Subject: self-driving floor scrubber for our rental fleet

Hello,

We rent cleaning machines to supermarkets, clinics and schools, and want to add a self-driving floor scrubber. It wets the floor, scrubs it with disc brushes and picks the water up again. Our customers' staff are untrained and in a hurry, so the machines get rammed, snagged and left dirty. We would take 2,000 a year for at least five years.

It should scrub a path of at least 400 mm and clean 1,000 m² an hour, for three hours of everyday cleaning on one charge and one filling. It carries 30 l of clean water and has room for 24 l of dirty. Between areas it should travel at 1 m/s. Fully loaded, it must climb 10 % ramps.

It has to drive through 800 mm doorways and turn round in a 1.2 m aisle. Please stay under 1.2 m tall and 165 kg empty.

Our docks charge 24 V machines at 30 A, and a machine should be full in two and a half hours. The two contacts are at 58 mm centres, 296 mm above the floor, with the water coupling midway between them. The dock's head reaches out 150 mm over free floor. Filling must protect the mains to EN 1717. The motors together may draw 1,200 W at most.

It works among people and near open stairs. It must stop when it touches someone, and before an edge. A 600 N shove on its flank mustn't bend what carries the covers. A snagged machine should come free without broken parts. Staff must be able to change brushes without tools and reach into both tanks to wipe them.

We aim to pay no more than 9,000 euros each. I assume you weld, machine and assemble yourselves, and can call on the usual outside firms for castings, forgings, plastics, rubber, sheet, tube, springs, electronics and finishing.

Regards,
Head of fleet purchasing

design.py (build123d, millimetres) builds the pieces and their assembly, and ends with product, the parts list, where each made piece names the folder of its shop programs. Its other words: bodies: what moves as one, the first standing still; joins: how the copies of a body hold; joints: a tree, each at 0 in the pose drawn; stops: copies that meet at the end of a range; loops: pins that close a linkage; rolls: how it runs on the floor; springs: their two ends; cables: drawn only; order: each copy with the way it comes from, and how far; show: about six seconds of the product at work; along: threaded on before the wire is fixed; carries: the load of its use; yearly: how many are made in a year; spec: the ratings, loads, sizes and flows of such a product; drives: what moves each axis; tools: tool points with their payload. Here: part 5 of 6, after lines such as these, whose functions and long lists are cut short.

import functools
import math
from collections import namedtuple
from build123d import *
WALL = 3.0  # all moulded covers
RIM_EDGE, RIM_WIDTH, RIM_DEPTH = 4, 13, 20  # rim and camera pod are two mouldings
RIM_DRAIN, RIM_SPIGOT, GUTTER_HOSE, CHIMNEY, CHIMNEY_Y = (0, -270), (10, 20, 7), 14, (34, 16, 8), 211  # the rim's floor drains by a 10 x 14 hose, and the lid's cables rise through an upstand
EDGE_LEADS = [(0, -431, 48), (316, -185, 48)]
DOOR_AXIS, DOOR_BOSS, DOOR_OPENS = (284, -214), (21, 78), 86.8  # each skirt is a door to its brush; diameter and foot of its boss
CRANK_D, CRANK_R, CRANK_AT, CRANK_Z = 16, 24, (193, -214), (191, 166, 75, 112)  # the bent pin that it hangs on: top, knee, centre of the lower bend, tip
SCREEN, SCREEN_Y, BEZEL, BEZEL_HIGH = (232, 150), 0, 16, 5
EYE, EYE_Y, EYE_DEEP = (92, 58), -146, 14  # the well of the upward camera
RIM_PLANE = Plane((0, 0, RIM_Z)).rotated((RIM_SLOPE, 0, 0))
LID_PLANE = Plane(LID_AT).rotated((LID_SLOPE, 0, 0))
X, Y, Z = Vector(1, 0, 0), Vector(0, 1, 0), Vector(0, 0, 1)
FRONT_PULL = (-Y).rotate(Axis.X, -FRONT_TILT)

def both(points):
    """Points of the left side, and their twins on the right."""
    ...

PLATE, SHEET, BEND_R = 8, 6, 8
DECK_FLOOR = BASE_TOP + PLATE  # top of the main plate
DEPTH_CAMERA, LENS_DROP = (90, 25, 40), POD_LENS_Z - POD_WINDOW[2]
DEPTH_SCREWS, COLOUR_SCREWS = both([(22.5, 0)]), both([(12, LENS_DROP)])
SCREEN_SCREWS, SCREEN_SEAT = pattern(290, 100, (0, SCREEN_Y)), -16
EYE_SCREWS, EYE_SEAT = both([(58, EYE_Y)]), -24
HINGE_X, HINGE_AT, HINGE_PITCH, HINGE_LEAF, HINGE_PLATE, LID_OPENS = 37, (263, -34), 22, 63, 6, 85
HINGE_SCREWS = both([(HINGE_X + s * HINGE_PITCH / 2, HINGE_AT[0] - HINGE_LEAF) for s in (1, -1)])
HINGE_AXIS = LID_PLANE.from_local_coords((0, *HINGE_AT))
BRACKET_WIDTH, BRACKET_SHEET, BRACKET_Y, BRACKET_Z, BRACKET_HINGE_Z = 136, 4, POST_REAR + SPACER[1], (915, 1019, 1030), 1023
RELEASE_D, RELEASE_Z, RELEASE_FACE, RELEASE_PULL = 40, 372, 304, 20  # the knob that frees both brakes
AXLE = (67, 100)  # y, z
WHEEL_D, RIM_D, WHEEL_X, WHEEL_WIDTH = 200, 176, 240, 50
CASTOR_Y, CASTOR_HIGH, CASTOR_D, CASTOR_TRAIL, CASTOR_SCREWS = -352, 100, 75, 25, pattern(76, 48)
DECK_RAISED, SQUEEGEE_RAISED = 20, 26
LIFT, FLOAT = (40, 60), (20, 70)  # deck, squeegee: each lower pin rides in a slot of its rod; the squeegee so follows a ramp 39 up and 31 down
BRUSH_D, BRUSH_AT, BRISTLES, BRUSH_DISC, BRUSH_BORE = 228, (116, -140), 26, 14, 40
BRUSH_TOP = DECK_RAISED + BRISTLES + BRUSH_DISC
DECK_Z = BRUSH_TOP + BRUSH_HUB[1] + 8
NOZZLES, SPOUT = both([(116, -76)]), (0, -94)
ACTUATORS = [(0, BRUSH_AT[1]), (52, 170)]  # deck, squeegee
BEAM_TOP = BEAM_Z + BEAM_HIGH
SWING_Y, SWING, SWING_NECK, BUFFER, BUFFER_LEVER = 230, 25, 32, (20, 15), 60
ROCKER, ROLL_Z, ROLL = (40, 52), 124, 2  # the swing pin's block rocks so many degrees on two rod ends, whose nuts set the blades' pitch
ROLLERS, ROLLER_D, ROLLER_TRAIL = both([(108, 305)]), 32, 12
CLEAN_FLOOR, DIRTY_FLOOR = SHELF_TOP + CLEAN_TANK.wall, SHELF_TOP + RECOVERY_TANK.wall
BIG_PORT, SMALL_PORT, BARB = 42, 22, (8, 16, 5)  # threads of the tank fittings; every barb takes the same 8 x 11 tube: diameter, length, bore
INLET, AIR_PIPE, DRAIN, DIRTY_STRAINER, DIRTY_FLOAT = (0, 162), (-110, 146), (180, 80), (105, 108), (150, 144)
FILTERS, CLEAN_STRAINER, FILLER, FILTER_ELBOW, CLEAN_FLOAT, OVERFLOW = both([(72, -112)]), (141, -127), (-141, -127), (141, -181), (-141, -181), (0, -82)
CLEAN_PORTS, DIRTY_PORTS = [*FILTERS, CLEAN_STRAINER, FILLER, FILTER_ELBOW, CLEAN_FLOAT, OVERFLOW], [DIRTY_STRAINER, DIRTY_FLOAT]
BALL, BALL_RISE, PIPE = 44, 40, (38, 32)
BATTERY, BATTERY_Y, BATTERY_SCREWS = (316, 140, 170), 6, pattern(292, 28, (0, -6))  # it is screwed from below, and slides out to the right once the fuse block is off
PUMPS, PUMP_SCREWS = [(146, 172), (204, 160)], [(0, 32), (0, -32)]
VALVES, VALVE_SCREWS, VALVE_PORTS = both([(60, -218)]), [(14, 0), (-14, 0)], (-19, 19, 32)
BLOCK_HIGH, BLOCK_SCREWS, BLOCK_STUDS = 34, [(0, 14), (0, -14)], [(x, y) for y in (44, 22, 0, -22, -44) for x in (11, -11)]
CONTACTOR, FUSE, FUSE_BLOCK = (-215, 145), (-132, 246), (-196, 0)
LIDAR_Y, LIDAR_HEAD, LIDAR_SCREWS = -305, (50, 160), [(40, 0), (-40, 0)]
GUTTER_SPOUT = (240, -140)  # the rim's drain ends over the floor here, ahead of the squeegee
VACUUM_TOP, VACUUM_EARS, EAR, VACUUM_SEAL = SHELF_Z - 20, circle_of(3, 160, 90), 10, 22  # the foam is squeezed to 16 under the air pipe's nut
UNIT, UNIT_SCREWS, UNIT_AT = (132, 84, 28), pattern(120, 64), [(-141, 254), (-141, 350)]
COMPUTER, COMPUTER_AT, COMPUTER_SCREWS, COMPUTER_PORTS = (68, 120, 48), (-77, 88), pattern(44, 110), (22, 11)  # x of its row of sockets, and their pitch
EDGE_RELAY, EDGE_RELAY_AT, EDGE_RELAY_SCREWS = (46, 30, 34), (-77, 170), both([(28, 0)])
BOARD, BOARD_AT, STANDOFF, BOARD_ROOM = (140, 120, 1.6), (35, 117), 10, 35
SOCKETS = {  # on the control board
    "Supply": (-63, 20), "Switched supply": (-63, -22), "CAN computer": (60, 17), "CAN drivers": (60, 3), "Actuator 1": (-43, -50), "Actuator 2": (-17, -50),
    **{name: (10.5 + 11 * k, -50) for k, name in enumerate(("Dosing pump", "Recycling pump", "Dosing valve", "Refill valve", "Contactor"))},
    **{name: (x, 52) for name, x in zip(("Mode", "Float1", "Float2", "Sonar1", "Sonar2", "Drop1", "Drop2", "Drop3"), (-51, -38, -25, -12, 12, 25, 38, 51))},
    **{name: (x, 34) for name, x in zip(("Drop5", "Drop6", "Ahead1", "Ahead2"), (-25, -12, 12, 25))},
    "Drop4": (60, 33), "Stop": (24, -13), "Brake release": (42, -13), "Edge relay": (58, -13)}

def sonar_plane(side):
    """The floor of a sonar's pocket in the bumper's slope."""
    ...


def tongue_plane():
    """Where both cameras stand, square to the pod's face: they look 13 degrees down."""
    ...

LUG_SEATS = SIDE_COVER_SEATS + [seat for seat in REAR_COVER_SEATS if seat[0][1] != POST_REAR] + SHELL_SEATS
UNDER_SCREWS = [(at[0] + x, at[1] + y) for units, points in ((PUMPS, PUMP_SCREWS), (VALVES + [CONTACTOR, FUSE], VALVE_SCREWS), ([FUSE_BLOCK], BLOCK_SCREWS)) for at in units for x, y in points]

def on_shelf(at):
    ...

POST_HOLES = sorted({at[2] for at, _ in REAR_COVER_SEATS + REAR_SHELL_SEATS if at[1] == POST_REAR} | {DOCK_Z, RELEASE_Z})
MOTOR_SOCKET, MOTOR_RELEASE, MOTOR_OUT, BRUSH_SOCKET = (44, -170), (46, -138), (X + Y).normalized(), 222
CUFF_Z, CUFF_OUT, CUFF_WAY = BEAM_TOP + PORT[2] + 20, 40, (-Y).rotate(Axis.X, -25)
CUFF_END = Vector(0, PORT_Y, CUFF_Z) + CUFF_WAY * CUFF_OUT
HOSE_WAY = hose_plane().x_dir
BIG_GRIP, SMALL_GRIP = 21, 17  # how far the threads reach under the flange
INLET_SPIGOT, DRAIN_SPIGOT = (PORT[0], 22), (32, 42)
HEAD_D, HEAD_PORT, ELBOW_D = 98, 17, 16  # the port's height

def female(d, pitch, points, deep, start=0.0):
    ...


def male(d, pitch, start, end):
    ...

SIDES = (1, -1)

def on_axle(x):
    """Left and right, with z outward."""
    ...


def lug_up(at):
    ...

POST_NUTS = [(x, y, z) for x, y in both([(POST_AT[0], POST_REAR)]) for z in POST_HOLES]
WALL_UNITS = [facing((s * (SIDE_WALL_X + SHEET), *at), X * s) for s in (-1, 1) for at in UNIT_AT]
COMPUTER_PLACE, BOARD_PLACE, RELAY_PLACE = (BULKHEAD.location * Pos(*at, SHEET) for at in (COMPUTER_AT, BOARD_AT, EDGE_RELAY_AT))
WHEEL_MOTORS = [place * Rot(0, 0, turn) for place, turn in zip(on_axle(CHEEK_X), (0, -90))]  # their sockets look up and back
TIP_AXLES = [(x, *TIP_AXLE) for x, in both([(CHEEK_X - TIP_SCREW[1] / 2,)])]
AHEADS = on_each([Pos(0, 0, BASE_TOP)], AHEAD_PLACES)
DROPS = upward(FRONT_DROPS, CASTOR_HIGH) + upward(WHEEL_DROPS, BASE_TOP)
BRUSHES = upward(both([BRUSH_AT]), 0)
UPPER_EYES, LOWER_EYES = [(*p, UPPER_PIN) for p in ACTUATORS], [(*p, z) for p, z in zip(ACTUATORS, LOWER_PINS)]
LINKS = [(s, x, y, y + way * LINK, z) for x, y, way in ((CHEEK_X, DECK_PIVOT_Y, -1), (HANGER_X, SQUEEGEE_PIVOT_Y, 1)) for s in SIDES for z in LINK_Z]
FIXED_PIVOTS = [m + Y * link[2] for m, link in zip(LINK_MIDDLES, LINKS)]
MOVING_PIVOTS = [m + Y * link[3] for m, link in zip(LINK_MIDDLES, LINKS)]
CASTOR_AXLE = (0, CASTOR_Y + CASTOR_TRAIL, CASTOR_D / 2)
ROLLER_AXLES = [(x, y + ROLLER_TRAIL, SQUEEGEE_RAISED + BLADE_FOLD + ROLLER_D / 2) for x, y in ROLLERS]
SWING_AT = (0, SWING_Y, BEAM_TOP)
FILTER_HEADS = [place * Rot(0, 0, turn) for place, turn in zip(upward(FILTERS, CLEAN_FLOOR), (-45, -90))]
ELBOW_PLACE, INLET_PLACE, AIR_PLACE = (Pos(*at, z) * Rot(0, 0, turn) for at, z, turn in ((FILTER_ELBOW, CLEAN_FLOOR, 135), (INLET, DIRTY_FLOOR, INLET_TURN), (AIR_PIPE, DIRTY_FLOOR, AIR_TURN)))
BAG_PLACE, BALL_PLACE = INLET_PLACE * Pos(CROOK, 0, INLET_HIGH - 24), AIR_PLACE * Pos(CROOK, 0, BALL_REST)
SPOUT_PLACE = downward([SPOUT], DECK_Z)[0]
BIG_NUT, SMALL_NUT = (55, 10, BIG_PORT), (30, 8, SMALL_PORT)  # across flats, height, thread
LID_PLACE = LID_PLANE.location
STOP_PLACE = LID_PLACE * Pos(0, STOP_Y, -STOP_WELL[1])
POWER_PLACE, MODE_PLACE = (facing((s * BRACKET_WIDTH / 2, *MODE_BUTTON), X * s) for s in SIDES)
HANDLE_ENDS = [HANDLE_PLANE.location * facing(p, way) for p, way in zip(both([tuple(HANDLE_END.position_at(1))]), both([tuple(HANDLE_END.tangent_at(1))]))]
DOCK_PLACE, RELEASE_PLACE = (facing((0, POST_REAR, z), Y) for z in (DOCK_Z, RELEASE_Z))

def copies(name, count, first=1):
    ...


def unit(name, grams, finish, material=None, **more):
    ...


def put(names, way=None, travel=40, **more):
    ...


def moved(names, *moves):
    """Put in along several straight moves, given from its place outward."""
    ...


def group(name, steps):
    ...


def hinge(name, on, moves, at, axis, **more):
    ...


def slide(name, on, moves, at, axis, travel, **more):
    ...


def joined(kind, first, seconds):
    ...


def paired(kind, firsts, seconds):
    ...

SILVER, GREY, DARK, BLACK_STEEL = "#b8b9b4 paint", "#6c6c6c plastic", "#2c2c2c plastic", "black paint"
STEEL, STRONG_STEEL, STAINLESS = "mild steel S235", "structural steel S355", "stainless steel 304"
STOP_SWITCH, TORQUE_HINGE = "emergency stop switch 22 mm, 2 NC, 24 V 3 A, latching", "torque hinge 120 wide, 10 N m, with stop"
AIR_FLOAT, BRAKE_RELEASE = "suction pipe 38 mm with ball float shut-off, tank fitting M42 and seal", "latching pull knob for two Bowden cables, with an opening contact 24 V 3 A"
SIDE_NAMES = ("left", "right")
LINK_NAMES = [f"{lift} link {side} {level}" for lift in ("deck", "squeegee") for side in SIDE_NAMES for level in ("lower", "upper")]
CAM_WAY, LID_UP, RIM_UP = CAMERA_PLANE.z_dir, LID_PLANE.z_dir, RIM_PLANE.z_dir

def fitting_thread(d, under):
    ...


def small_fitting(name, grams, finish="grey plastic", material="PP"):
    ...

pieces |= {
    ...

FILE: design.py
    "Release knob": unit(BRAKE_RELEASE, 40, "black plastic"),
    "Lidar": unit("2D lidar 270 degrees, 12 V 4 W", 250, "black plastic"),
    "Dock port": unit("docking port with two charging contacts and a charger socket 29 V 30 A behind a blocking diode, an opening contact 24 V 3 A in that socket, and a water coupling", 400, "black plastic"),
    "Inlet pipe": unit("riser pipe 38 mm with tank fitting M42 and seal", 330, "grey plastic", "PVC", threads=fitting_thread(BIG_PORT, BIG_GRIP)),
    "Filter bag": unit("mesh filter bag with elastic collar", 20, "white fabric", "fabric"),
    "Air pipe": unit(AIR_FLOAT, 370, "grey plastic", "PVC", threads=fitting_thread(BIG_PORT, BIG_GRIP)),
    "Float ball": unit(AIR_FLOAT, 18, "white plastic", "PP"),
    "Drain fitting": unit("tank fitting M42 with seal and 32 mm spigot", 60, "grey plastic", "PP", threads=fitting_thread(BIG_PORT, BIG_GRIP)),
    "Big nut": unit("back nut M42 x 1.5", 15, "grey plastic", "PA6", threads=female(BIG_PORT, 1.5, [(0, 0)], BIG_NUT[1])),
    "Small nut": unit("back nut M22 x 1.5", 4, "grey plastic", "PA6", threads=female(SMALL_PORT, 1.5, [(0, 0)], SMALL_NUT[1])),
    "Filter head": unit("head of a 10 inch water filter, with stem M22 and seals", 240, "black plastic", "PP", threads=fitting_thread(SMALL_PORT, SMALL_GRIP) + male(86, 3, 26, 40)),
    "Cartridge": unit("10 inch filter cartridge, 50 micron on the left and 30 on the right", 130, "white plastic", "PP"),
    "Filter bowl": unit("bowl of a 10 inch water filter", 380, "#1f5fb4 plastic", "PP", threads=female(86, 3, [(0, 0)], 14)),
    "Strainer": small_fitting("wire strainer", 55, "stainless steel", STAINLESS),
    "Filter elbow": small_fitting("hose elbow", 15),
    "Filler": small_fitting("gooseneck filler 10 mm", 140, "stainless steel", STAINLESS),
    "Overflow": small_fitting("socket for a 20 mm pipe", 15),
    "Standpipe": unit("overflow pipe 20 x 2", 60, "grey plastic", "PVC"),
    "Clean float": small_fitting("float switch 24 V 0.5 A on three wires: one reed opens when empty, the other when full", 80, "white plastic"),
    "Dirty float": small_fitting("float switch 24 V 0.5 A that opens when full", 70, "white plastic"),
    "Vacuum motor": unit("bypass vacuum motor 24 V 280 W", 1800, "dark grey paint"),
    "Vacuum seal": unit("closed-cell foam ring 44 x 60 x 22", 2, "black rubber", "foam"),
    "Vacuum spacer": unit("spacer 5.3 x 12 x 20", 5, "aluminium", "aluminium"),
    "Drain hose": unit("corrugated drain hose 32 mm with cuffs", 260, "#262626 rubber", "rubber EPDM"),
    "Hose cap": unit("cap for the drain hose", 30, "#262626 rubber", "rubber EPDM"),
    "Hose clip": unit("self-adhesive hose clip 36 mm", 5, DARK, "PA6"),
    "Front edge": unit("self-adhesive safety edge with 8k2 end resistor, front, 24 V", 260, "#262626 rubber", "rubber EPDM"),
    "Left edge": unit("self-adhesive safety edge with 8k2 end resistor, left, 24 V", 70, "#262626 rubber", "rubber EPDM"),
    "Right edge": unit("self-adhesive safety edge with 8k2 end resistor, right, 24 V", 70, "#262626 rubber", "rubber EPDM"),
    "Sonar": unit("self-adhesive ultrasonic sensor 24 V 0.5 W", 25, DARK),
    "Depth camera": unit("depth camera USB 5 V 3 W", 90, "#5a5a5a plastic", threads=female(4, 0.7, DEPTH_SCREWS, 8)),
    "Colour camera": unit("colour camera USB 5 V 1 W", 25, "aluminium", threads=female(4, 0.7, both([(COLOUR_SCREWS[0][0], 0)]), 8)),
    "Top camera": unit("upward camera USB 5 V 2 W", 70, "#1c1c1c plastic"),
    "Screen": unit("touch screen 10.4 inch 12 V 8 W", 850, "#3c3c3c plastic"),
    "Handle plug": unit("domed tube plug 30 x 2", 9, DARK, "LDPE"),
    "Handle spacer": unit("spacer 8.4 x 16 x 22", 25, "blackened steel", "steel"),
    "Mode button": unit("push button 12 mm, 24 V 1 A", 10, "stainless steel", threads=male(12, 0.75, 0, -14)),
    "Power button": unit("latching push button 12 mm, 24 V 1 A", 10, "stainless steel", threads=male(12, 0.75, 0, -14)),
    "Button nut": unit("panel nut M12 x 0.75", 2, "stainless steel", STAINLESS, threads=female(12, 0.75, [(0, 0)], 3)),
    "Hinge base": unit(TORQUE_HINGE, 140, BLACK_STEEL, "steel", threads=[{"male": False, "d": 5, "pitch": 0.8, "from": [x, BRACKET_Y - HINGE_AXIS.Y, BRACKET_HINGE_Z - HINGE_AXIS.Z], "to": [x, BRACKET_Y - HINGE_AXIS.Y - HINGE_PLATE, BRACKET_HINGE_Z - HINGE_AXIS.Z]} for x, _ in HINGE_SCREWS]),
    "Hinge leaf": unit(TORQUE_HINGE, 340, BLACK_STEEL, "steel"),
    "Stop switch": unit(STOP_SWITCH, 35, "black plastic", threads=male(22, 1, 0, -20)),
    "Stop button": unit(STOP_SWITCH, 15, "#d8281e plastic"),
    "Stop plate": unit("self-adhesive emergency stop ring 50 x 74", 4, "#e6d21e plastic", "PC"),
    "Stop nut": unit("panel nut M22 x 1", 3, "black plastic", "PA6", threads=female(22, 1, [(0, 0)], 5)),
}

bodies = {"frame": ["Main plate-1"]}
joints, loops = [], []
LUGS, TANKS, INSERTS = copies("Cover lug", len(LUG_SEATS)), ["Clean tank-1", "Recovery tank-1"], [copies("Tank insert", 4), copies("Tank insert", 4, 5)]
joins = [
    *joined("weld", "Main plate-1", ["Bulkhead-1", "Castor nose-1", *(c for name in ("Side wall", "Cheek", "Hanger", "Centring ramp", "Skirt stay", "Post") for c in copies(name, 2))]),
    *joined("weld", "Shelf-1", ["Bulkhead-1", *copies("Side wall", 2), *copies("Post", 2), *copies("Clevis", 2)]),
    *joined("weld", "Bulkhead-1", copies("Side wall", 2)),
    *joined("weld", "Handle plate-1", copies("Post", 2)), *joined("weld", "Cover stay-1", copies("Post", 2)), *paired("weld", copies("Post", 2), copies("Post cap", 2)),
    *[["Shelf-1" if on_shelf(at) else "Main plate-1", name, "weld"] for name, (at, _) in zip(LUGS, LUG_SEATS)],
    *paired("weld", ["Deck-1"] * 2 + ["Carriage-1"] * 2, copies("Lift lug", 4)), ["Handle bracket-1", "Handle-1", "weld"],
    *paired("snap", ["Main plate-1"] * 3 + ["Handle plate-1"], copies("Plate bush", 4)), *paired("snap", copies("Side wall", 2), copies("Wall bush", 2)),
    *paired("snap", ["Shelf-1"] + ["Bulkhead-1"] * 5, copies("Harness bush", 6)), ["Handle bracket-1", "Bracket bush-1", "snap"],
    *joined("snap", "Front shell-1", copies("Panel grommet", 4)), *joined("press", "Front panel-1", copies("Panel grommet", 4)), *joined("press", "Camera bracket-1", copies("Bracket nut", 2)),
    *joined("press", "Handle-1", copies("Handle plug", 2)),
    *joined("press", TANKS[0], INSERTS[0]), *joined("press", TANKS[1], INSERTS[1]), *paired("press", TANKS, copies("Tank boot", 2)), *joined("snap", "Rim-1", copies("Tank boot", 2)),
    *paired("weld", copies("Crank foot", 2), copies("Door crank", 2)),
    *paired("stake", sorted(copies("Post", 2) * len(POST_HOLES)), copies("Post nut", len(POST_NUTS))),
    *paired("press", copies("Link", 8) * 2, copies("Link bush", 16)),
    *paired("snap", copies("Clevis pin", 4), copies("Pin clip", 4)),
    ["Carrier-1", "Swing bush-1", "press"], ["Squeegee beam-1", "Suction cuff-1", "press"],
    *paired("glue", copies("Tank cover", 2), copies("Tank gasket", 2)), *paired("rests", copies("Tank gasket", 2), copies("Tank boot", 2)),
    *paired("press", copies("Filter head", 2), copies("Cartridge", 2)),  # each bowl also clamps its cartridge by the ends
    ["Inlet pipe-1", "Filter bag-1", "press"], ["Overflow-1", "Standpipe-1", "press"], ["Vacuum motor-1", "Vacuum seal-1", "glue"],
    ["Deck rod-1", "Collar-1", "clamp"], *joined("rests", "Spring seat-1", copies("Lift lug", 2)), ["Vacuum motor-1", "Silencer-1", "press"], ["Hose clamp-1", "Drain hose-1", "clamp"],
    ["Drain fitting-1", "Drain hose-1", "press"], ["Drain hose-1", "Hose cap-1", "press"], ["Left cover-1", "Hose clip-1", "glue"], ["Hose clip-1", "Drain hose-1", "clamp"],
    *joined("glue", "Bumper-1", ["Front edge-1", *copies("Sonar", 2)]), *joined("glue", "Lid-1", ["Lid grip-1", "Stop plate-1"]),
]
for k, side in enumerate(SIDE_NAMES):
    n, skirt_name, edge_name = k + 1, f"{side.title()} skirt-1", f"{side.title()} edge-1"
    rings, pins, magnets, bushes = copies("Bearing outer ring", 2, 2 * k + 1), copies("Drive pin", 3, 3 * k + 1), copies("Magnet", 3, 3 * k + 1), copies("Cap bush", 6, 6 * k + 1)
    bodies[f"{side} wheel"] = [f"{name}-{n}" for name in ("Wheel", "Tyre", "Hub circlip", "Hub seal", "Cap seal", "Drive cap", "Set screw with thread lock", "Wheel key", "Wheel shaft")] + rings + bushes + copies("Cap screw with thread lock", 6, 6 * k + 1)
    bodies[f"{side} brush"] = [f"{name}-{n}" for name in ("Brush shaft", "Brush hub", "Hub cone", "Hub screw with thread lock", "Brush", "Brush ring")] + pins + magnets
    bodies[f"{side} roller fork"], bodies[f"{side} roller"], bodies[f"{side} tip roller"] = [f"Roller fork-{n}"], [f"Roller-{n}"], [f"Tip roller-{n}"]
    bodies[f"{side} door"] = [skirt_name, edge_name, f"Striker-{n}"]
    joins += [[f"Wheel-{n}", f"Tyre-{n}", "overmould"], [f"Wheel-{n}", f"Hub circlip-{n}", "snap"], [f"Spindle-{n}", f"Spindle circlip-{n}", "snap"], [f"Wheel-{n}", f"Cap seal-{n}", "glue"]]
    joins += joined("press", f"Wheel-{n}", [*rings, f"Hub seal-{n}"]) + joined("press", f"Brush hub-{n}", pins) + joined("glue", f"Brush hub-{n}", magnets) + joined("magnet", f"Brush ring-{n}", magnets)
    joins += joined("press", f"Drive cap-{n}", bushes) + paired("press", bushes, copies("Cap screw with thread lock", 6, 6 * k + 1)) + joined("glue", skirt_name, [edge_name, f"Striker-{n}"])
for k, name in enumerate(LINK_NAMES):
    bodies[name] = [f"Link-{k + 1}", f"Link bush-{k + 1}", f"Link bush-{k + 9}"]
bodies |= {
    "castor fork": ["Castor fork-1"], "castor wheel": ["Castor wheel-1"],
    "deck actuator": ["Deck actuator-1"], "deck rod": ["Deck rod-1", "Collar-1", "Brush spring-1"], "squeegee actuator": ["Squeegee actuator-1"], "squeegee rod": ["Squeegee rod-1"],
    "deck pin": ["Clevis pin-3", "Pin clip-3"], "squeegee pin": ["Clevis pin-4", "Pin clip-4"],
    "deck": ["Deck-1", *copies("Lift lug", 2), "Spring seat-1", "Splash guard-1", "Overflow-2", "Small nut-10", *copies("Guard screw", 4), *copies("Nozzle", 2), *copies("Brush gearmotor", 2), *copies("Motor screw with thread lock", 8), *copies("Pivot screw with thread lock", 4, 9)],
    "carriage": ["Carriage-1", *copies("Lift lug", 2, 3), *copies("Lock nut", 2, 3), *copies("Pitch nut", 4), *copies("Pivot screw with thread lock", 4, 13)] + [c for name in ("Buffer", "Rod end", "Long anchor", "Centring spring") for c in copies(name, 2)],
    "rocker": ["Rocker-1", "Swing pin-1"] + [c for name in ("Thrust washer", "Rocker spacer", "Rocker screw with thread lock") for c in copies(name, 2)],
    "squeegee": ["Carrier-1", "Swing bush-1", "Squeegee beam-1", "Squeegee core-1", "Front blade-1", "Rear blade-1", "Suction cuff-1", *copies("Buffer", 2, 3), *copies("Lock nut", 2, 5)]
    + [c for name in ("Roller stem", "Lock nut", "Short anchor", "Core screw", "Knob bolt", "Knob nut", "Knob washer", "Knob") for c in copies(name, 2)],
    "lid": ["Lid-1", "Lid grip-1", "Lid liner-1", "Screen-1", "Top camera-1", "Stop switch-1", "Stop plate-1", "Stop nut-1", "Hinge leaf-1", *copies("Leaf screw", 6), *copies("Liner screw", 6), *copies("Screen screw", 6)],
    "stop button": ["Stop button-1"], "release knob": ["Release knob-1"], "float ball": ["Float ball-1"],
}

joints += [hinge(f"{side} wheel", "frame", f"{side} wheel", (s * WHEEL_X, *AXLE), X) for side, s in zip(SIDE_NAMES, SIDES)]
joints += [hinge(f"{side} tip roller", "frame", f"{side} tip roller", at, X) for side, at in zip(SIDE_NAMES, TIP_AXLES)]
joints += [hinge("castor swivel", "frame", "castor fork", (0, CASTOR_Y, CASTOR_HIGH), Z), hinge("castor wheel", "castor fork", "castor wheel", CASTOR_AXLE, X)]
for k, (lift, body, after) in enumerate((("deck", "deck", {}), ("squeegee", "carriage", {"after": {"squeegee lift": LIFT[1]}}))):
    joints += [
        hinge(f"{lift} actuator eye", "frame", f"{lift} actuator", UPPER_EYES[k], X),
        slide(f"{lift} lift", f"{lift} actuator", f"{lift} rod", LOWER_EYES[k], -Z, LIFT[k]),
        slide(f"{lift} float", f"{lift} rod", f"{lift} pin", LOWER_EYES[k], Z, FLOAT[k], type="turn-slide", about=list(X), holds_by="load", **after),  # at work the floor pushes the pin up its slot
        *[hinge(LINK_NAMES[i], "frame", LINK_NAMES[i], FIXED_PIVOTS[i], X) for i in range(4 * k, 4 * k + 4)],
        hinge(f"{body} pivot", LINK_NAMES[4 * k], body, MOVING_PIVOTS[4 * k], X),
    ]
    loops += [{"between": [LINK_NAMES[i], body], "at": list(MOVING_PIVOTS[i]), "axis": list(X)} for i in range(4 * k + 1, 4 * k + 4)]
    loops += [{"between": [f"{lift} pin", body], "at": list(LOWER_EYES[k]), "axis": list(X)}]
joints += [hinge(f"{side} brush", "deck", f"{side} brush", (*at, BRUSH_TOP), Z) for side, at in zip(SIDE_NAMES, both([BRUSH_AT]))]
# Down, the squeegee swings as far as the buffers; raised, its pegs stand between the ramps.
joints += [
    hinge("squeegee roll", "carriage", "rocker", (0, SWING_Y, ROLL_Z), Y, range=[-ROLL, ROLL], holds_by="load"),
    hinge("squeegee swing", "rocker", "squeegee", SWING_AT, Z, range=[-SWING, SWING], after={"squeegee lift": SQUEEGEE_RAISED, "squeegee float.slide": 0}, holds_by="load"),
]
for side, at, axle in zip(SIDE_NAMES, ROLLERS, ROLLER_AXLES):
    joints += [hinge(f"{side} roller swivel", "squeegee", f"{side} roller fork", (*at, BEAM_TOP), Z), hinge(f"{side} roller", f"{side} roller fork", f"{side} roller", axle, X)]
for k, (side, at) in enumerate(zip(SIDE_NAMES, both([DOOR_AXIS]))):
    joints += [hinge(f"{side} door", "frame", f"{side} door", (*at, CRANK_Z[-1]), -Z * SIDES[k], range=[0, DOOR_OPENS], holds_by=[f"Door catch-{k + 1}", f"Striker-{k + 1}"])]
joints += [
    hinge("lid", "frame", "lid", HINGE_AXIS, -X, range=[0, LID_OPENS], holds_by=["Hinge base-1", "Hinge leaf-1"]),
    slide("stop button", "lid", "stop button", STOP_PLACE.position, -LID_UP, 4, holds_by=["Stop switch-1", "Stop button-1"]),
    slide("brake release", "frame", "release knob", RELEASE_PLACE.position, Y, RELEASE_PULL, holds_by=["Brake release-1", "Release knob-1"]),
    slide("float ball", "frame", "float ball", BALL_PLACE.position, Z, BALL_RISE, holds_by="load"),
]

FILLER_TILT = 2  # it is tipped toward the mouth to go in
order = [
    put("Main plate-1"), put("Castor nose-1", -Z), put([c for name in ("Cheek", "Hanger", "Centring ramp", "Skirt stay") for c in copies(name, 2)], -Z), put(copies("Side wall", 2), Z), put("Bulkhead-1", FRONT_PULL), put(copies("Post", 2), Z),
    put("Shelf-1", Z, 600), put("Handle plate-1", Y), put("Cover stay-1", -Y), put(copies("Post cap", 2), RIM_UP), put(copies("Clevis", 2), -Z),
    *[put(name, lug_up(at)) for name, (at, _) in zip(LUGS, LUG_SEATS)],
    put(copies("Post nut", len(POST_NUTS)), Y), put([*copies("Plate bush", 3), "Harness bush-1"], Z, 30), put("Plate bush-4", -Y), put("Wall bush-1", -X), put("Wall bush-2", X), put(copies("Harness bush", 5, 2), FRONT_PULL),
    moved(["Dosing valve-1", "Refill valve-1"], Z * 5, Y * 200, X * 450), put(copies("Pump", 2), X, 250),
    moved("Wheel driver-1", -X * 45, Z * 25, -X * 120), put("Brush driver-1", -X, 160), put(copies("Unit screw", 8), -X, 160),
    moved("Converter-1", X * 45, Z * 25, X * 120), put("Router-1", X, 160), put(copies("Unit screw", 8, 9), X, 160),
    put("Dock port-1", Y), put(["Brake release-1", "Release knob-1"], Y), put(copies("Dock screw", 4), Y),
    put(["Castor plate-1", "Castor fork-1", "Castor wheel-1"], -Z), put(copies("Castor screw with thread lock", 4), -Z), put("Bumper stay-1", Z, 12), put(copies("Drop sensor", 6), -Z),

    group("bumper", [put("Bumper-1"), put("Front edge-1", -Y), *[put(f"Sonar-{k + 1}", sonar_plane(s).z_dir) for k, s in enumerate(SIDES)]]),
    put("@bumper", -Y, 260), put(copies("Base screw", 4), -Z),
    put("Lidar-1", Z, 60), put(copies("Lidar screw", 2), Z), moved(copies("Ahead sensor", 2), -Z * 12, -Y * 200), put(copies("Sensor screw", 4), Z),

    # Both tanks are fitted out on the bench.
    group("recovery tank", [put("Recovery tank-1"), put(INSERTS[1], -Z), moved("Drain fitting-1", Z * 85, (-120, 40, 0), Z * 600), moved("Dirty float-1", Z * 25, (-100, -30, 0), Z * 600), put("Strainer-2", Z, 600),
                            moved(["Air pipe-1", "Float ball-1"], Z * 26, (100, -14, 0), Z * 600), group("inlet", [put("Inlet pipe-1"), put("Filter bag-1", -Z)]), moved("@inlet", Z * 43, -Y * 32, Z * 600),
                            put(copies("Big nut", 3) + copies("Small nut", 2, 8), -Z, 70)]),
    group("clean tank", [put("Clean tank-1"), put(INSERTS[0], -Z), moved("Clean float-1", Z * 19, (110, 40, 0), Z * 600), moved("Filter elbow-1", Z * 35, (-80, 50, 0), Z * 600),
                         moved("Filler-1", (Z * 35).rotate(Axis.Y, FILLER_TILT), X * 30, Z * 600) | {"turn": {"at": [FILLER[0] + 19, FILLER[1], CLEAN_FLOOR], "axis": list(Y), "angle": FILLER_TILT}},
                         moved("Strainer-1", Z * 35, -X * 40, Z * 600), put("Overflow-1", Z, 600), *[moved(f"Filter head-{n}", Z * 60, -X * s * 30, Z * 600) for n, s in enumerate(SIDES, 1)], put(copies("Small nut", 7), -Z),
                         put(["Standpipe-1", *copies("Cartridge", 2)], Z, 600), put(copies("Filter bowl", 2), Z, 600)]),
    moved("@recovery tank", Z * 75, -Y * 600), put("@clean tank", Z, 60), put(copies("Tank screw with thread lock", 8), -Z, 250),
    moved("Hose clamp-1", -Z * 40, X * 300),  # it waits on the spigot for the drain hose, and is tightened through the rear opening
    group("vacuum", [put("Vacuum motor-1"), put("Vacuum seal-1", Z), put(copies("Vacuum spacer", 3), Z)]), moved("@vacuum", -Z * 33, (-300, 20, 0)), put(copies("Vacuum screw with thread lock", 3), -Z, 240),
    put("Silencer-1", -Z, 140), moved("Contactor-1", Z * 4, -X * 150), moved("Main fuse-1", Z * 36, Y * 100), put("Battery-1", -X, 500), put("Fuse block-1", -X, 150),
    put(copies("Under screw", len(UNDER_SCREWS)) + copies("Battery screw with thread lock", 4), -Z, 200),
    put(["Deck actuator-1", "Deck rod-1"], -Z, 400), moved(["Squeegee actuator-1", "Squeegee rod-1"], -Z * 25, (-ACTUATORS[1][0], 25, 0), -Z * 400),
    moved("Clevis pin-1", X * 42, -Z * 400), moved("Clevis pin-2", X * 50, Y * 200), put("Pin clip-1", -Y, 15), put("Pin clip-2", -Y, 15),
]
for k in (1, 0, 3, 2, 5, 4, 7, 6):  # the upper link of each pair first
    order += [group(LINK_NAMES[k], [put(f"Link-{k + 1}"), put(f"Link bush-{k + 1}", X * LINKS[k][0], 15), put(f"Link bush-{k + 9}", -X * LINKS[k][0], 15)]), put(f"@{LINK_NAMES[k]}", -X * LINKS[k][0], 20), moved(f"Pivot screw with thread lock-{k + 1}", -X * LINKS[k][0] * 25, -Z * 150)]
order += [
    group("carrier", [put("Carrier-1"), put(["Swing bush-1", *copies("Buffer", 2, 3)], Z), put(["Roller stem-1", "Roller fork-1", "Roller-1"], -Z), put(["Roller stem-2", "Roller fork-2", "Roller-2"], -Z), put(copies("Lock nut", 2), Z),
                      put(copies("Lock nut", 2, 5) + copies("Short anchor", 2), -Z)]),
    group("rocker", [put("Rocker-1"), *[put(f"{name}-{k + 1}", Y * s) for name in ("Rocker spacer", "Rod end", "Rocker screw with thread lock") for k, s in enumerate(SIDES)], put(copies("Pitch nut", 2), -Z)]),
    group("carriage", [put("Carriage-1"), put(copies("Lift lug", 2, 3), Z), put(copies("Buffer", 2) + copies("Long anchor", 2), -Z), put(copies("Lock nut", 2, 3), Z), put("@rocker", Z), put(copies("Pitch nut", 2, 3), -Z),
                       put("Thrust washer-2", -Z), put("@carrier", -Z), put("Thrust washer-1", -Z), put("Swing pin-1", -Z), put(copies("Centring spring", 2), -Z)]),
    put("@carriage", -Z, 150), put(copies("Pivot screw with thread lock", 2, 13), X, 60), put(copies("Pivot screw with thread lock", 2, 15), -X, 60), moved("Clevis pin-4", -X * 40, Z * 20, Y * 300), put("Pin clip-4", -Y, 15),
]
for k, s in enumerate(SIDES):
    n, out = k + 1, X * s
    order += [
        moved([f"Wheel gearmotor-{n}", f"Wheel shaft-{n}"], -out * 5, -Z * 150), put(f"Spindle-{n}", out, 90), put(copies("Spindle screw with thread lock", 4, 4 * k + 1), out),
        group(f"wheel {n}", [put(f"Wheel-{n}"), put(f"Tyre-{n}", out), *[put([f"Bearing inner ring-{i}", f"Bearing outer ring-{i}"], -out) for i in (2 * n, 2 * n - 1)], put(f"Hub circlip-{n}", -out), put(f"Hub seal-{n}", -out), put(f"Cap seal-{n}", out)]),  # the tyre is cured on, not pushed on
        group(f"cap {n}", [put(f"Drive cap-{n}"), put(copies("Cap bush", 6, 6 * k + 1), out)]),
        put(f"@wheel {n}", out, 70), put(f"Spindle circlip-{n}", out), moved(f"Wheel key-{n}", Y * 4, out * 40), put(f"@cap {n}", out), put(copies("Cap screw with thread lock", 6, 6 * k + 1), out),
        put(f"Set screw with thread lock-{n}", Plane(on_axle(0)[k]).y_dir, 40), put(f"Tip roller-{n}", -Z, 60), put(f"Tip screw with thread lock-{n}", -out),
    ]
order += [
    *[group(f"hub {k + 1}", [put(f"Brush hub-{k + 1}"), put(copies("Drive pin", 3, 3 * k + 1) + copies("Magnet", 3, 3 * k + 1), -Z)]) for k in range(2)],
    group("deck", [put("Deck-1"), put(copies("Lift lug", 2), Z), put("Spring seat-1", Z), put(copies("Nozzle", 2), Z), put("Overflow-2", -Z), put("Small nut-10", Z), *[put([f"Brush gearmotor-{n}", f"Brush shaft-{n}"], Z) for n in (1, 2)],
                   put(copies("Motor screw with thread lock", 8), -Z), put("Splash guard-1", -Z), put(copies("Guard screw", 4), -Z), put("@hub 1", -Z), put("@hub 2", -Z), put(copies("Hub cone", 2), -Z), put(copies("Hub screw with thread lock", 2), -Z)]),
    put("Collar-1", -Z, 90), put("Brush spring-1", -Z, 80), put("@deck", -Z, 320), *[put(f"Pivot screw with thread lock-{k + 9}", X * LINKS[k][0], 120) for k in range(4)], moved("Clevis pin-3", -X * 44, Z * 10, Y * 125, -Z * 150), put("Pin clip-3", -Y, 15),
    put(copies("Door catch", 2), -Y), put(copies("Catch screw", 4), -Y),
]
for k, s in enumerate(SIDES):
    n, side = k + 1, SIDE_NAMES[k].title()
    order += [
        moved([f"Brush-{n}", f"Brush ring-{n}"], -Z * DECK_RAISED, X * s * 350),  # along the floor and through the doorway, as the operator changes it
        group(f"crank {n}", [put(f"Door crank-{n}"), put(f"Crank foot-{n}", Z)]),
        group(f"door {n}", [put(f"{side} skirt-1"), put(f"{side} edge-1", X * s), put(f"Striker-{n}", -X * s), put(f"@crank {n}", -Z, 60)]),
        moved(f"@door {n}", -Z * 2, (s * 10, 10, 0), (s * 200, 80, 0)), put(copies("Foot screw with thread lock", 2, 2 * k + 1), Z, 20),
    ]
order += [
    put("Gutter spout-1", Z), put("Rear shell-1", Y, 300), put(copies("Post screw", 4, 3), Y, 60),
    group("left cover", [put("Left cover-1"), put("Hose clip-1", X)]), put("@left cover", X, 200), put([*copies("Cover screw", 4), "Cover screw-15"], X, 60),
    put("Drain hose-1", in_place="threaded"), put("Hose cap-1", HOSE_WAY, 31),
    put("Right cover-1", -X, 200), put([*copies("Cover screw", 4, 5), "Cover screw-16"], -X, 60),
    put("Rear cover-1", Y, 120), put(copies("Cover screw", 2, 9) + copies("Post screw", 2), Y, 60),
    group("cameras", [put("Camera bracket-1"), put(copies("Bracket nut", 2), -RIM_UP, 10), put(["Depth camera-1", "Colour camera-1"], tongue_plane().z_dir), put(copies("Camera screw", 4), -tongue_plane().z_dir)]),
    group("front", [put("Front shell-1"), put(copies("Panel grommet", 4), FRONT_PULL), put("Camera pod-1", CAM_WAY), put("@cameras", -CAM_WAY, 80), put(copies("Bracket screw", 4), -CAM_WAY)]),
    put("@front", FRONT_PULL, 420), put(copies("Cover screw", 4, 11), -Y, 60),
    # The electronics go in through the service opening.
    put(["Computer-1", "Edge relay-1"], FRONT_PULL, 140), put(copies("Unit screw", 6, 17), FRONT_PULL, 140), put(copies("Standoff", 6), FRONT_PULL, 140), put("Control board-1", FRONT_PULL, 140),
    put(copies("Board screw", 2) + copies("Long standoff", 4), FRONT_PULL, 140), put("Board cover-1", FRONT_PULL, 140), put(copies("Board screw", 4, 3), FRONT_PULL, 140), put("Front panel-1", FRONT_PULL),
    put("Rim-1", RIM_UP), put(copies("Rim washer", 4), RIM_UP), put(copies("Rim screw", 4), RIM_UP), put(copies("Tank boot", 2), RIM_UP, 60),
    *[group(f"tank cover {n}", [put(f"Tank cover-{n}"), put(f"Tank gasket-{n}", -RIM_UP)]) for n in (1, 2)],
    put("@tank cover 1", RIM_UP, 70), put("@tank cover 2", RIM_UP, 70),
    group("handle", [put("Handle bracket-1"), put("Handle-1", Y), *[put(f"Handle plug-{k + 1}", Plane(p).z_dir, 15) for k, p in enumerate(HANDLE_ENDS)], put("Bracket bush-1", Y, 15), put("Mode button-1", -X), put("Button nut-1", X, 25), put("Power button-1", X), put("Button nut-2", -X, 25)]),
    put(copies("Handle spacer", 4), Y), put("@handle", Y), put(copies("Handle screw", 4), Y, 36),
    group("lid", [put("Lid-1"), put("Lid grip-1", -LID_PLANE.y_dir, 60), put(["Screen-1", "Top camera-1"], -LID_UP, 100), put(copies("Screen screw", 6), -LID_UP),
                  put("Stop plate-1", LID_UP), put(["Stop switch-1", "Stop button-1"], LID_UP, 60), put("Stop nut-1", -LID_UP, 50),
                  put(["Hinge base-1", "Hinge leaf-1"], -LID_UP), put(copies("Leaf screw", 6), -LID_UP), put("Lid liner-1", -LID_UP, 80), put(copies("Liner screw", 6), -LID_UP)]),
    put("@lid", Z, 100), put(copies("Hinge screw", 4), Y),
    group("squeegee", [put("Squeegee beam-1"), put(copies("Knob bolt", 2), -Z), put(copies("Knob nut", 2), Z), group("core", [put("Squeegee core-1"), put("Front blade-1", -Y), put("Rear blade-1", Y)]), put("@core", -Z, 70),
                       put(copies("Core screw", 2) + copies("Knob washer", 2), Z), put(copies("Knob", 2), Z), put("Suction cuff-1", Z, 22)]),
    put("@squeegee", Y, 120),
]


def lead(place, at, way=Z, body="frame"):
    """Where a cable leaves a unit: its body, the point, and the way out."""
    plane = Plane(place)
    return body, plane.from_local_coords(at), plane.from_local_coords(way) - plane.origin


def on_floor(at, *local, way=Z):
    return lead(Pos(*at, DECK_FLOOR), local, way)


def socket(place, end, y):
    return lead(place, (end * (UNIT[0] / 2 - 4), y, 10), X * end)


def on_computer(k):
    return lead(COMPUTER_PLACE, (COMPUTER_PORTS[0], COMPUTER_PORTS[1] * (k - 3.5), COMPUTER[2]))


def on_board(name):
    return lead(BOARD_PLACE, (*SOCKETS[name], STANDOFF + BOARD[2] + 7))


def on_relay(k):
    return lead(RELAY_PLACE, (10 * k - 15, 0, EDGE_RELAY[2]))


def stud(k):
    return on_floor(FUSE_BLOCK, BLOCK_STUDS[k][0], BLOCK_STUDS[k][1], BLOCK_HIGH + 6)


def under_tank(at, reach=SMALL_GRIP + BARB[1]):
    return lead(Pos(at), (0, 0, (CLEAN_FLOOR if at in CLEAN_PORTS else DIRTY_FLOOR) - reach), -Z)


def pump_barb(k, side):
    return on_floor(PUMPS[k], 14 * side, 40, 62 + BARB[1])


def valve_barb(k, port):
    return on_floor(VALVES[k], VALVE_PORTS[port], 0, 26 + BARB[1])


def cable(d, finish, start, end, *route, carried=0):
    """From one lead to another over a route; its last points may be carried by the body at its end."""
    points = [start[1], *map(Vector, route), end[1]]
    ways = [start[2], *(((b - a).normalized() + (c - b).normalized()).normalized() for a, b, c in zip(points, points[1:], points[2:])), -end[2]]
    on = [start[0]] + ["frame"] * (len(route) - carried) + [end[0]] * (carried + 1)
    return {"d": d, "finish": finish, "through": [[body, list(p), list(way)] for body, p, way in zip(on, points, ways)]}


RED, BLACK, SIGNAL, TUBE = "red rubber", "black rubber", "grey rubber", "#7fa8d0 rubber"
WHEEL_DRIVER, BRUSH_DRIVER, CONVERTER, ROUTER = WALL_UNITS
MOTOR_LEADS, BRAKE_LEADS = ([lead(place, MOTOR_OUT * reach + Z * z, MOTOR_OUT) for place in WHEEL_MOTORS] for reach, z in (MOTOR_SOCKET, MOTOR_RELEASE))
BRUSH_MOTORS = [lead(place, (0, 0, DECK_Z + SHEET + BRUSH_SOCKET), body="deck") for place in BRUSHES]
ACTUATOR_LEADS = [lead(Pos(p), (0, -38, -121), -Z, f"{lift} actuator") for p, lift in zip(UPPER_EYES, ("deck", "squeegee"))]
NOZZLE_ENDS = [lead(Pos(p), (0, 0, DECK_Z + SHEET + 6 + BARB[1]), body="deck") for p in NOZZLES]
BATTERY_POLES = [on_floor((0, BATTERY_Y), -BATTERY[0] / 2 - 16, y, 135, way=-X) for y in (10, -10)]
EDGE_ENDS = [lead(Pos(p), (0, 0, 0), way, body) for p, way, body in ((EDGE_LEADS[0], Y, "frame"), *zip(both(EDGE_LEADS[1:]), (-X, X), ("left door", "right door")))]
DROP_LEADS = [lead(place, (0, 0, PLATE + 2)) for place in DROPS + AHEADS]
TUBE_D = 11

# Rails:
#   24 V steady: battery (60 Ah; 100 A, 150 A for 10 s; the power button switches it at its remote input) - main fuse 80 A - fuse block:
#     converter 10 A, control board 5 A, charging contacts and charger socket 40 A (they charge at 30 A, behind the dock port's diode, so that they lie dead when not in use).
#   24 V switched: main fuse - contactor - fuse block: wheel driver 50 A and brush driver 50 A, on two cores of 6 mm2 each, and the control board's outputs 10 A.
#   Everyday cleaning takes 460 W, or 19 A, for 3.1 h: suction at part speed 140, brushes under the deck's own weight 160, traction at 0.8 m/s 70, electronics and pumps 90.
#   Full suction and brush pressure take 730 W, for 2 h. The computer shares 50 A (1200 W) out among the drivers as the most that they may draw together;
#   if that limit failed, every motor at its peak would take 105 A for seconds, which battery, contactor and the slow main fuse bear.
#   12 V, 10 A: converter - computer 3 A, router 0.5 A; the computer feeds lidar and screen, and its USB ports the three cameras.
#   3.3 V, 0.6 A: on the control board, for its controller, its inertial sensor, the potentiometers and the switches. 5 V, 0.1 A: for the buffer that drives the gates of its five transistors.
# Wheel driver: both wheel motors (10 A, 25 A peak), their brakes and their encoders, in one hybrid cable each. It ramps at 0.6 m/s2, and stops quickly at 1.7 m/s2,
#   the motors' rated torque; the tip rollers are for knocks and pulls. While the control board's inertial sensor finds the nose more than 1 degree up, it gains speed forward,
#   and loses it backward, at 0.1 m/s2 only: so the castor stays down with all the water in the rear tank.
# Brush driver: both brush motors (7 A, 18 A peak) and the vacuum motor with its fan (12 A).
# Control board, on the switched rail and each behind a fuse of its own: both actuators (the deck's limited to 3 A, the squeegee's to 0.7 A), both pumps (0.8 A) and both valves.
#   On the steady rail: its controller, the contactor's coil (0.25 A), the edge relay, sonars, drop and look-ahead sensors. It reads its inertial sensor, both potentiometers, the clean tank's
#   empty and full reeds, the recovery tank's float, the mode button, the stop button's second contact, the stop loop and the forward enable. CAN joins it to computer and drivers.
# Stop loop: fuse - stop button - the brake release's contact - the charger socket's contact - contactor's coil. Each cuts all six drives, the vacuum, pumps and valves without the controller,
#   and the spring brakes close: the robot can't drive off with a charger's lead plugged in. On the dock's contacts the loop stays closed.
# Forward enable: the loop's end - edge relay - a fourth core of the CAN cable - both drivers. The relay watches the 8k2 resistor at the end of each safety edge, and opens
#   on a touch, a short or a broken lead. Without the controller, brushes and vacuum then stop, and the wheel driver brakes and allows only reverse at 0.1 m/s: the robot backs off.
# Stairs and docks: both look-ahead sensors watch the floor 620 mm ahead of the castor, in line with the machine's sides; a quick stop from 1.26 m/s takes 530 mm, full tanks 600.
#   If either loses the floor, or the depth camera does, the robot goes on at 0.2 m/s at most, from which the six drop sensors stop it in 25 mm, before a wheel is over.
#   To push the robot, the release knob is pulled: its two Bowden cables free the brakes, with or without power.
# Water: clean tank - strainer - dosing pump - valve - brushes; recovery tank - strainer - recycling pump - both filters, each from outside in - clean tank;
#   dock - refill valve - filler, which ends in an air gap over the overflow; overflow - spout in the deck - floor; rim - its drain - spout in the main plate - floor.
cables = [
    # suction hose
    cable(42, BLACK, lead(Pos(), CUFF_END, CUFF_WAY, "squeegee"), under_tank(INLET, BIG_GRIP + INLET_SPIGOT[1]), (0, 204, 235)),
    # overflow to the spout in the deck
    cable(TUBE_D, TUBE, under_tank(OVERFLOW), lead(SPOUT_PLACE, (0, 0, -SMALL_GRIP - BARB[1]), -Z, "deck"), (-28, -99, 292), (36, -101, 209)),
    # the rim's drain
    cable(GUTTER_HOSE, TUBE, lead(RIM_PLANE.location, (*RIM_DRAIN, -RIM_DEPTH - WALL - RIM_SPIGOT[1]), -Z), on_floor(GUTTER_SPOUT, 0, 0, 6 + RIM_SPIGOT[1]), (6, -241, 803), (27, -244, 781), (76, -245, 765), (126, -252, 743), (160, -239, 697), (169, -248, 600), (221, -193, 518), (269, -124, 456), (273, -106, 418)),
    # clean strainer to dosing pump
    cable(TUBE_D, TUBE, under_tank(CLEAN_STRAINER), pump_barb(0, -1), (122, -130, 346), (70, -131, 335), (15, -90, 379), (77, 64, 387)),
    # dosing pump to valve
    cable(TUBE_D, TUBE, pump_barb(0, 1), valve_barb(0, 0), (142, 106, 382), (111, -63, 378)),
    # valve to left brush
    cable(TUBE_D, TUBE, valve_barb(0, 2), NOZZLE_ENDS[0], (69, -162, 298), (63, -101, 221)),
    # valve to right brush
    cable(TUBE_D, TUBE, valve_barb(0, 1), NOZZLE_ENDS[1], (53, -212, 309), (-33, -191, 297), (-70, -106, 219)),
    # dirty strainer to recycling pump
    cable(TUBE_D, TUBE, under_tank(DIRTY_STRAINER), pump_barb(1, -1), (118, 120, 348), (178, 187, 315)),
    # recycling pump to the left filter's inlet
    cable(TUBE_D, TUBE, pump_barb(1, 1), under_tank(FILTERS[0]), (216, 183, 314), (204, 64, 346), (173, -20, 394), (165, -54, 387), (142, -86, 348), (112, -99, 339), (83, -107, 353)),
    # left filter's outlet to the elbow
    cable(TUBE_D, TUBE, lead(FILTER_HEADS[0], (HEAD_D / 2 + BARB[1], 0, HEAD_PORT), X), lead(ELBOW_PLACE, (ELBOW_D / 2 + BARB[1], 0, HEAD_PORT), X)),
    # elbow to the right filter's inlet
    cable(TUBE_D, TUBE, under_tank(FILTER_ELBOW), under_tank(FILTERS[1]), (121, -175, 346), (51, -153, 345), (3, -110, 338), (-55, -110, 349)),
    # dock to refill valve
    cable(TUBE_D, TUBE, lead(DOCK_PLACE, (0, 0, -BARB[1]), -Z), valve_barb(1, 0), (-27, 166, 319), (-25, 125, 356), (-42, -23, 396), (-59, -151, 335)),
    # refill valve to filler
    cable(TUBE_D, TUBE, valve_barb(1, 1), under_tank(FILLER), (-62, -200, 319), (-128, -139, 346)),
    # battery plus to main fuse
    cable(8, RED, BATTERY_POLES[0], on_floor(FUSE, -20, 0, 36), (-209, 43, 326), (-162, 165, 276), (-147, 222, 274)),
    # battery minus to the bus
    cable(8, BLACK, BATTERY_POLES[1], stud(3), (-202, 2, 320)),
    # main fuse to contactor
    cable(8, RED, on_floor(FUSE, 20, 0, 36), on_floor(CONTACTOR, 0, 13, 74), (-110, 225, 287), (-148, 187, 297), (-198, 165, 303)),
    # contactor to the switched rail
    cable(8, RED, on_floor(CONTACTOR, 0, -13, 74), stud(1), (-221, 69, 321)),
    # main fuse to the steady rail
    cable(6, RED, on_floor(FUSE, 20, -12, 14, way=-Y), stud(0), (-162, 106, 243), (-177, 67, 263), (-183, 51, 257)),
    # charging contacts
    cable(9, BLACK, lead(DOCK_PLACE, (-30, 16, 0), -Z), stud(2), (-127, 167, 209), (-159, 101, 232), (-165, 70, 264), (-172, 55, 271), (-178, 40, 269), (-183, 27, 258)),
    # supply of the wheel driver
    cable(9, BLACK, stud(7), socket(WHEEL_DRIVER, 1, -21), (-201, -34, 267)),
    # supply of the brush driver
    cable(9, BLACK, stud(5), socket(BRUSH_DRIVER, 1, 18)),
    # left wheel: phases, brake, encoder
    cable(9, BLACK, socket(WHEEL_DRIVER, 1, -10), MOTOR_LEADS[0], (-176, 15, 255), (-152, 91, 232), (31, 107, 211)),
    # right wheel: phases, brake, encoder
    cable(9, BLACK, socket(WHEEL_DRIVER, 1, 1), MOTOR_LEADS[1], (-189, 66, 237), (-139, 91, 218), (-52, 112, 212)),
    # left brush motor
    cable(7, BLACK, socket(BRUSH_DRIVER, 1, -18), BRUSH_MOTORS[0], (-159, -38, 388), (-50, -42, 382), (-6, -59, 395), (82, -150, 366)),
    # right brush motor
    cable(7, BLACK, socket(BRUSH_DRIVER, 1, -7), BRUSH_MOTORS[1], (-155, -36, 376), (-109, -66, 374)),
    # vacuum motor
    cable(7, BLACK, socket(BRUSH_DRIVER, 1, 5), lead(Pos(AIR_PIPE), (0, -35, VACUUM_TOP - 138), -Y), (-191, 28, 305), (-169, 80, 276), (-119, 90, 251)),
    # Bowden cable to the left brake
    cable(5, SIGNAL, lead(RELEASE_PLACE, (12, 0, 0), -Z), BRAKE_LEADS[0], (19, 211, 350), (39, 154, 225)),
    # Bowden cable to the right brake
    cable(5, SIGNAL, lead(RELEASE_PLACE, (-12, 0, 0), -Z), BRAKE_LEADS[1], (-22, 214, 357), (-49, 152, 206)),
    # supply of the converter
    cable(6, BLACK, stud(4), socket(CONVERTER, 1, 0), (-180, 78, 274), (-96, 87, 212), (31, 85, 210), (168, 76, 224), (176, 24, 239)),
    # steady supply of the board
    cable(5, BLACK, stud(6), on_board("Supply"), (-165, -40, 268), (-155, -80, 274), (-90, -96, 251), (-46, -143, 256), (-35, -195, 244), (-6, -227, 224), (-4, -259, 239), (10, -273, 258), (8, -275, 290), (-20, -276, 333)),
    # switched supply of the board
    cable(6, BLACK, stud(9), on_board("Switched supply"), (-207, -29, 291), (-173, -60, 322), (-142, -75, 350), (-52, -166, 307), (-49, -194, 283), (-25, -209, 254), (-20, -234, 236), (-15, -256, 240), (-15, -268, 250), (-21, -287, 273), (-26, -281, 292)),
    # deck actuator and potentiometer
    cable(5, BLACK, on_board("Actuator 1"), ACTUATOR_LEADS[0], (-15, -289, 265), (-34, -294, 252), (-40, -283, 238), (-26, -259, 228), (-25, -248, 229), (-31, -227, 245), (-30, -215, 247), (-8, -185, 245)),
    # squeegee actuator and potentiometer
    cable(5, BLACK, on_board("Actuator 2"), ACTUATOR_LEADS[1], (23, -281, 269), (36, -288, 262), (80, -268, 246), (101, -267, 242), (116, -262, 230), (124, -246, 222), (131, -231, 226), (149, -219, 241), (185, -227, 242), (207, -211, 224), (205, -75, 229), (188, -24, 215), (164, 54, 239), (157, 87, 238)),
    # dosing pump
    cable(4, BLACK, on_board("Dosing pump"), on_floor(PUMPS[0], 0, -46, 34, way=-Y), (58, -287, 282), (91, -284, 275), (70, -253, 222), (92, -221, 264), (153, -158, 333), (161, -66, 297), (161, 76, 249)),
    # recycling pump
    cable(4, BLACK, on_board("Recycling pump"), on_floor(PUMPS[1], 0, -46, 34, way=-Y), (58, -283, 265), (65, -286, 248), (80, -260, 234), (124, -257, 233), (136, -219, 215), (162, -152, 175), (157, -83, 206), (183, 13, 212)),
    # dosing valve
    cable(4, BLACK, on_board("Dosing valve"), on_floor(VALVES[0], 0, 0, 60), (54, -298, 239), (56, -243, 226), (19, -219, 247), (33, -221, 295)),
    # refill valve
    cable(4, BLACK, on_board("Refill valve"), on_floor(VALVES[1], 0, 0, 60), (54, -294, 245), (21, -263, 238), (-13, -255, 230), (-16, -223, 218), (-8, -197, 254), (-44, -200, 283)),
    # contactor's coil
    cable(4, BLACK, on_board("Contactor"), on_floor(CONTACTOR, 0, -25, 20, way=-Y), (80, -286, 264), (64, -279, 247), (56, -235, 230), (25, -217, 257), (-21, -147, 236), (-50, -120, 249), (-106, -78, 248), (-165, -59, 250), (-169, 42, 255), (-229, 78, 232)),
    # CAN to the computer
    cable(4, SIGNAL, on_board("CAN computer"), on_computer(2), (53, -280, 334), (30, -271, 296), (6, -292, 262), (-37, -319, 275)),
    # CAN and forward enable to the wheel driver
    cable(4, SIGNAL, on_board("CAN drivers"), socket(WHEEL_DRIVER, -1, 10), (86, -281, 316), (56, -277, 277), (-1, -262, 224), (-26, -236, 209), (-59, -235, 204)),
    # both on to the brush driver
    cable(4, SIGNAL, socket(WHEEL_DRIVER, -1, -14), socket(BRUSH_DRIVER, -1, 18), (-184, -225, 300)),
    # 12 V to the computer
    cable(5, BLACK, socket(CONVERTER, -1, -10), on_computer(1), (125, -241, 232), (60, -228, 266), (-81, -224, 277), (-135, -220, 310), (-110, -319, 302)),
    # 12 V to the router
    cable(4, BLACK, socket(CONVERTER, 1, 16), socket(ROUTER, 1, -16), (184, -48, 302)),
    # Ethernet to the router
    cable(5, SIGNAL, on_computer(3), socket(ROUTER, -1, -18), (44, -309, 303), (190, -247, 330)),
    # lidar
    cable(5, SIGNAL, on_computer(0), on_floor((0, LIDAR_Y), 0, 0, 52), (-26, -349, 312)),
    # depth camera
    cable(4, SIGNAL, on_computer(7), lead(tongue_plane().location, (-DEPTH_CAMERA[0] / 2, 0, 10), -X), (-30, -332, 410), (-29, -314, 471), (-40, -285, 737), (-73, -279, 768), (-75, -281, 783), (-67, -281, 793)),
    # colour camera
    cable(4, SIGNAL, on_computer(6), lead(tongue_plane().location, (0, LENS_DROP - 11, 8), -Y), (-14, -310, 552)),
    # screen
    cable(6, SIGNAL, on_computer(4), lead(LID_PLACE, (-40, SCREEN_Y + 30, SCREEN_SEAT - 8), -Z, "lid"), (-56, -340, 352), (-142, -193, 372), (-110, -108, 374), (-65, 37, 380), (-31, 101, 389), (-23, 185, 371), (-6, 230, 400), (42, 226, 554), (-41, 227, 675), (39, 227, 766), (-41, 223, 864), (0, 211, 960), (-12, 201, 1015), (-41, 144, 996), carried=2),
    # upward camera
    cable(4, SIGNAL, on_computer(5), lead(LID_PLACE, (0, EYE_Y, EYE_SEAT - 18), -Z, "lid"), (-79, -306, 347), (-138, -240, 362), (-133, -101, 361), (-105, -79, 384), (-92, 24, 391), (-35, 180, 390), (-12, 232, 398), (10, 227, 519), (41, 234, 569), (-40, 233, 649), (40, 235, 772), (-30, 228, 856), (-9, 202, 1005), (-10, 185, 1012), (-45, -2, 949), carried=3),
    # stop button, both contacts
    cable(4, SIGNAL, on_board("Stop"), lead(STOP_PLACE, (10, 0, -34), X, "lid"), (58, -274, 302), (53, -278, 285), (50, -266, 264), (56, -263, 235), (53, -252, 227), (46, -239, 230), (36, -229, 253), (34, -223, 257), (32, -196, 259), (33, -69, 376), (32, 108, 377), (25, 127, 369), (24, 176, 370), (22, 195, 390), (7, 237, 404), (1, 240, 484), (39, 240, 569), (-42, 239, 674), (41, 240, 767), (-37, 240, 858), (-16, 225, 919), (15, 202, 1012), (29, 173, 1014), carried=2),
    # the brake release's contact
    cable(3, SIGNAL, on_board("Brake release"), lead(RELEASE_PLACE, (34, 0, 0), -Z), (77, -274, 301), (81, -273, 274), (112, -259, 227), (80, -171, 294), (37, -45, 380), (86, 123, 374), (77, 175, 383)),
    # the charger socket's contact, in a row with the brake release's
    cable(3, SIGNAL, lead(RELEASE_PLACE, (30, 8, 0), -Z), lead(DOCK_PLACE, (30, -28, 0), -Z), (30, 227, 344)),
    # edge relay: supply and contact
    cable(4, SIGNAL, on_board("Edge relay"), on_relay(3), (45, -292, 263), (22, -302, 261)),
    # mode button
    cable(3, SIGNAL, on_board("Mode"), lead(MODE_PLACE, (0, 0, -22), -Z), (-12, -265, 362), (-3, -254, 334), (61, -263, 242), (60, -235, 236), (31, -229, 264), (28, -190, 273), (28, -68, 377), (24, 159, 384), (-3, 236, 400), (-2, 246, 493), (-10, 260, 828), (-2, 258, 940), (-6, 282, 950)),
    # power button to the battery's remote input
    cable(3, SIGNAL, on_floor((0, BATTERY_Y), -BATTERY[0] / 2 - 16, 0, 118, way=-X), lead(POWER_PLACE, (0, 0, -22), -Z), (-192, 19, 340), (-125, 85, 387), (-1, 222, 398), (6, 244, 404), (4, 247, 447), (4, 256, 923), (2, 262, 944), (7, 287, 947)),
    # clean tank: empty and full
    cable(4, SIGNAL, on_board("Float1"), under_tank(CLEAN_FLOAT, SMALL_GRIP), (15, -280, 333), (-3, -272, 261), (-6, -257, 225), (-15, -226, 241), (-46, -230, 276)),
    # recovery tank: full
    cable(4, SIGNAL, on_board("Float2"), under_tank(DIRTY_FLOAT, SMALL_GRIP), (28, -267, 276), (56, -248, 233), (19, -203, 255), (41, -160, 259), (81, -82, 366), (117, 77, 380)),
    # front safety edge
    cable(3, SIGNAL, on_relay(0), EDGE_ENDS[0], (-54, -313, 283), (-45, -297, 240), (2, -225, 222), (-3, -224, 195), (-11, -249, 175), (-53, -250, 133), (-54, -392, 115), (-41, -411, 80)),
    # left safety edge
    cable(3, SIGNAL, on_relay(1), EDGE_ENDS[1], (-91, -281, 365), (-135, -228, 302), (-64, -242, 236), (-17, -224, 227), (11, -232, 180), (132, -231, 142), (225, -198, 113)),
    # right safety edge
    cable(3, SIGNAL, on_relay(2), EDGE_ENDS[2], (-70, -301, 299), (-53, -303, 229), (-43, -277, 213), (-14, -267, 224), (-11, -237, 223), (4, -233, 201), (6, -224, 177), (-37, -221, 176), (-138, -225, 141), (-222, -197, 111)),
    # left sonar
    cable(3, SIGNAL, on_board("Sonar1"), lead(sonar_plane(1).location, (0, 0, -16), -Z), (38, -273, 324), (20, -265, 299), (-6, -267, 228), (-11, -227, 213), (26, -255, 162), (52, -255, 159)),
    # right sonar
    cable(3, SIGNAL, on_board("Sonar2"), lead(sonar_plane(-1).location, (0, 0, -16), -Z), (52, -271, 340), (42, -258, 309), (63, -265, 262), (62, -248, 222), (-3, -230, 203), (-11, -233, 182), (-51, -257, 154), (-105, -285, 118)),
    # left front drop sensor
    cable(3, SIGNAL, on_board("Drop1"), DROP_LEADS[0], (56, -264, 363), (52, -255, 336), (-14, -259, 228), (-12, -236, 211), (63, -271, 142), (61, -332, 137)),
    # right front drop sensor
    cable(3, SIGNAL, on_board("Drop2"), DROP_LEADS[1], (73, -268, 307), (65, -254, 225), (11, -228, 210), (-4, -227, 185), (-63, -277, 141), (-60, -323, 138)),
    # left rear drop sensor
    cable(3, SIGNAL, on_board("Drop3"), DROP_LEADS[2], (84, -263, 365), (84, -263, 336), (89, -265, 301), (83, -283, 250), (112, -265, 242), (120, -241, 228), (173, -229, 241), (202, -221, 209), (211, -167, 213), (218, 81, 208), (242, 157, 225)),
    # right rear drop sensor
    cable(3, SIGNAL, on_board("Drop4"), DROP_LEADS[4], (85, -268, 347), (67, -255, 323), (61, -271, 265), (57, -246, 236), (25, -231, 259), (-11, -188, 256), (-91, -80, 255), (-155, -74, 247), (-209, 71, 263), (-240, 123, 232)),
    # drop sensor ahead of the left tyre
    cable(3, SIGNAL, on_board("Drop5"), DROP_LEADS[3], (52, -270, 302), (90, -269, 254), (191, -258, 253)),
    # drop sensor ahead of the right tyre
    cable(3, SIGNAL, on_board("Drop6"), DROP_LEADS[5], (25, -265, 348), (30, -265, 325), (-21, -268, 270), (-39, -269, 236), (-188, -268, 234), (-245, -129, 223)),
    # left look-ahead sensor
    cable(3, SIGNAL, on_board("Ahead1"), DROP_LEADS[6], (79, -272, 313), (84, -269, 272)),
    # right look-ahead sensor
    cable(3, SIGNAL, on_board("Ahead2"), DROP_LEADS[7], (-47, -262, 227)),
]

product = {
    "name": "Autonomous floor scrubber",
    "yearly": 2000,
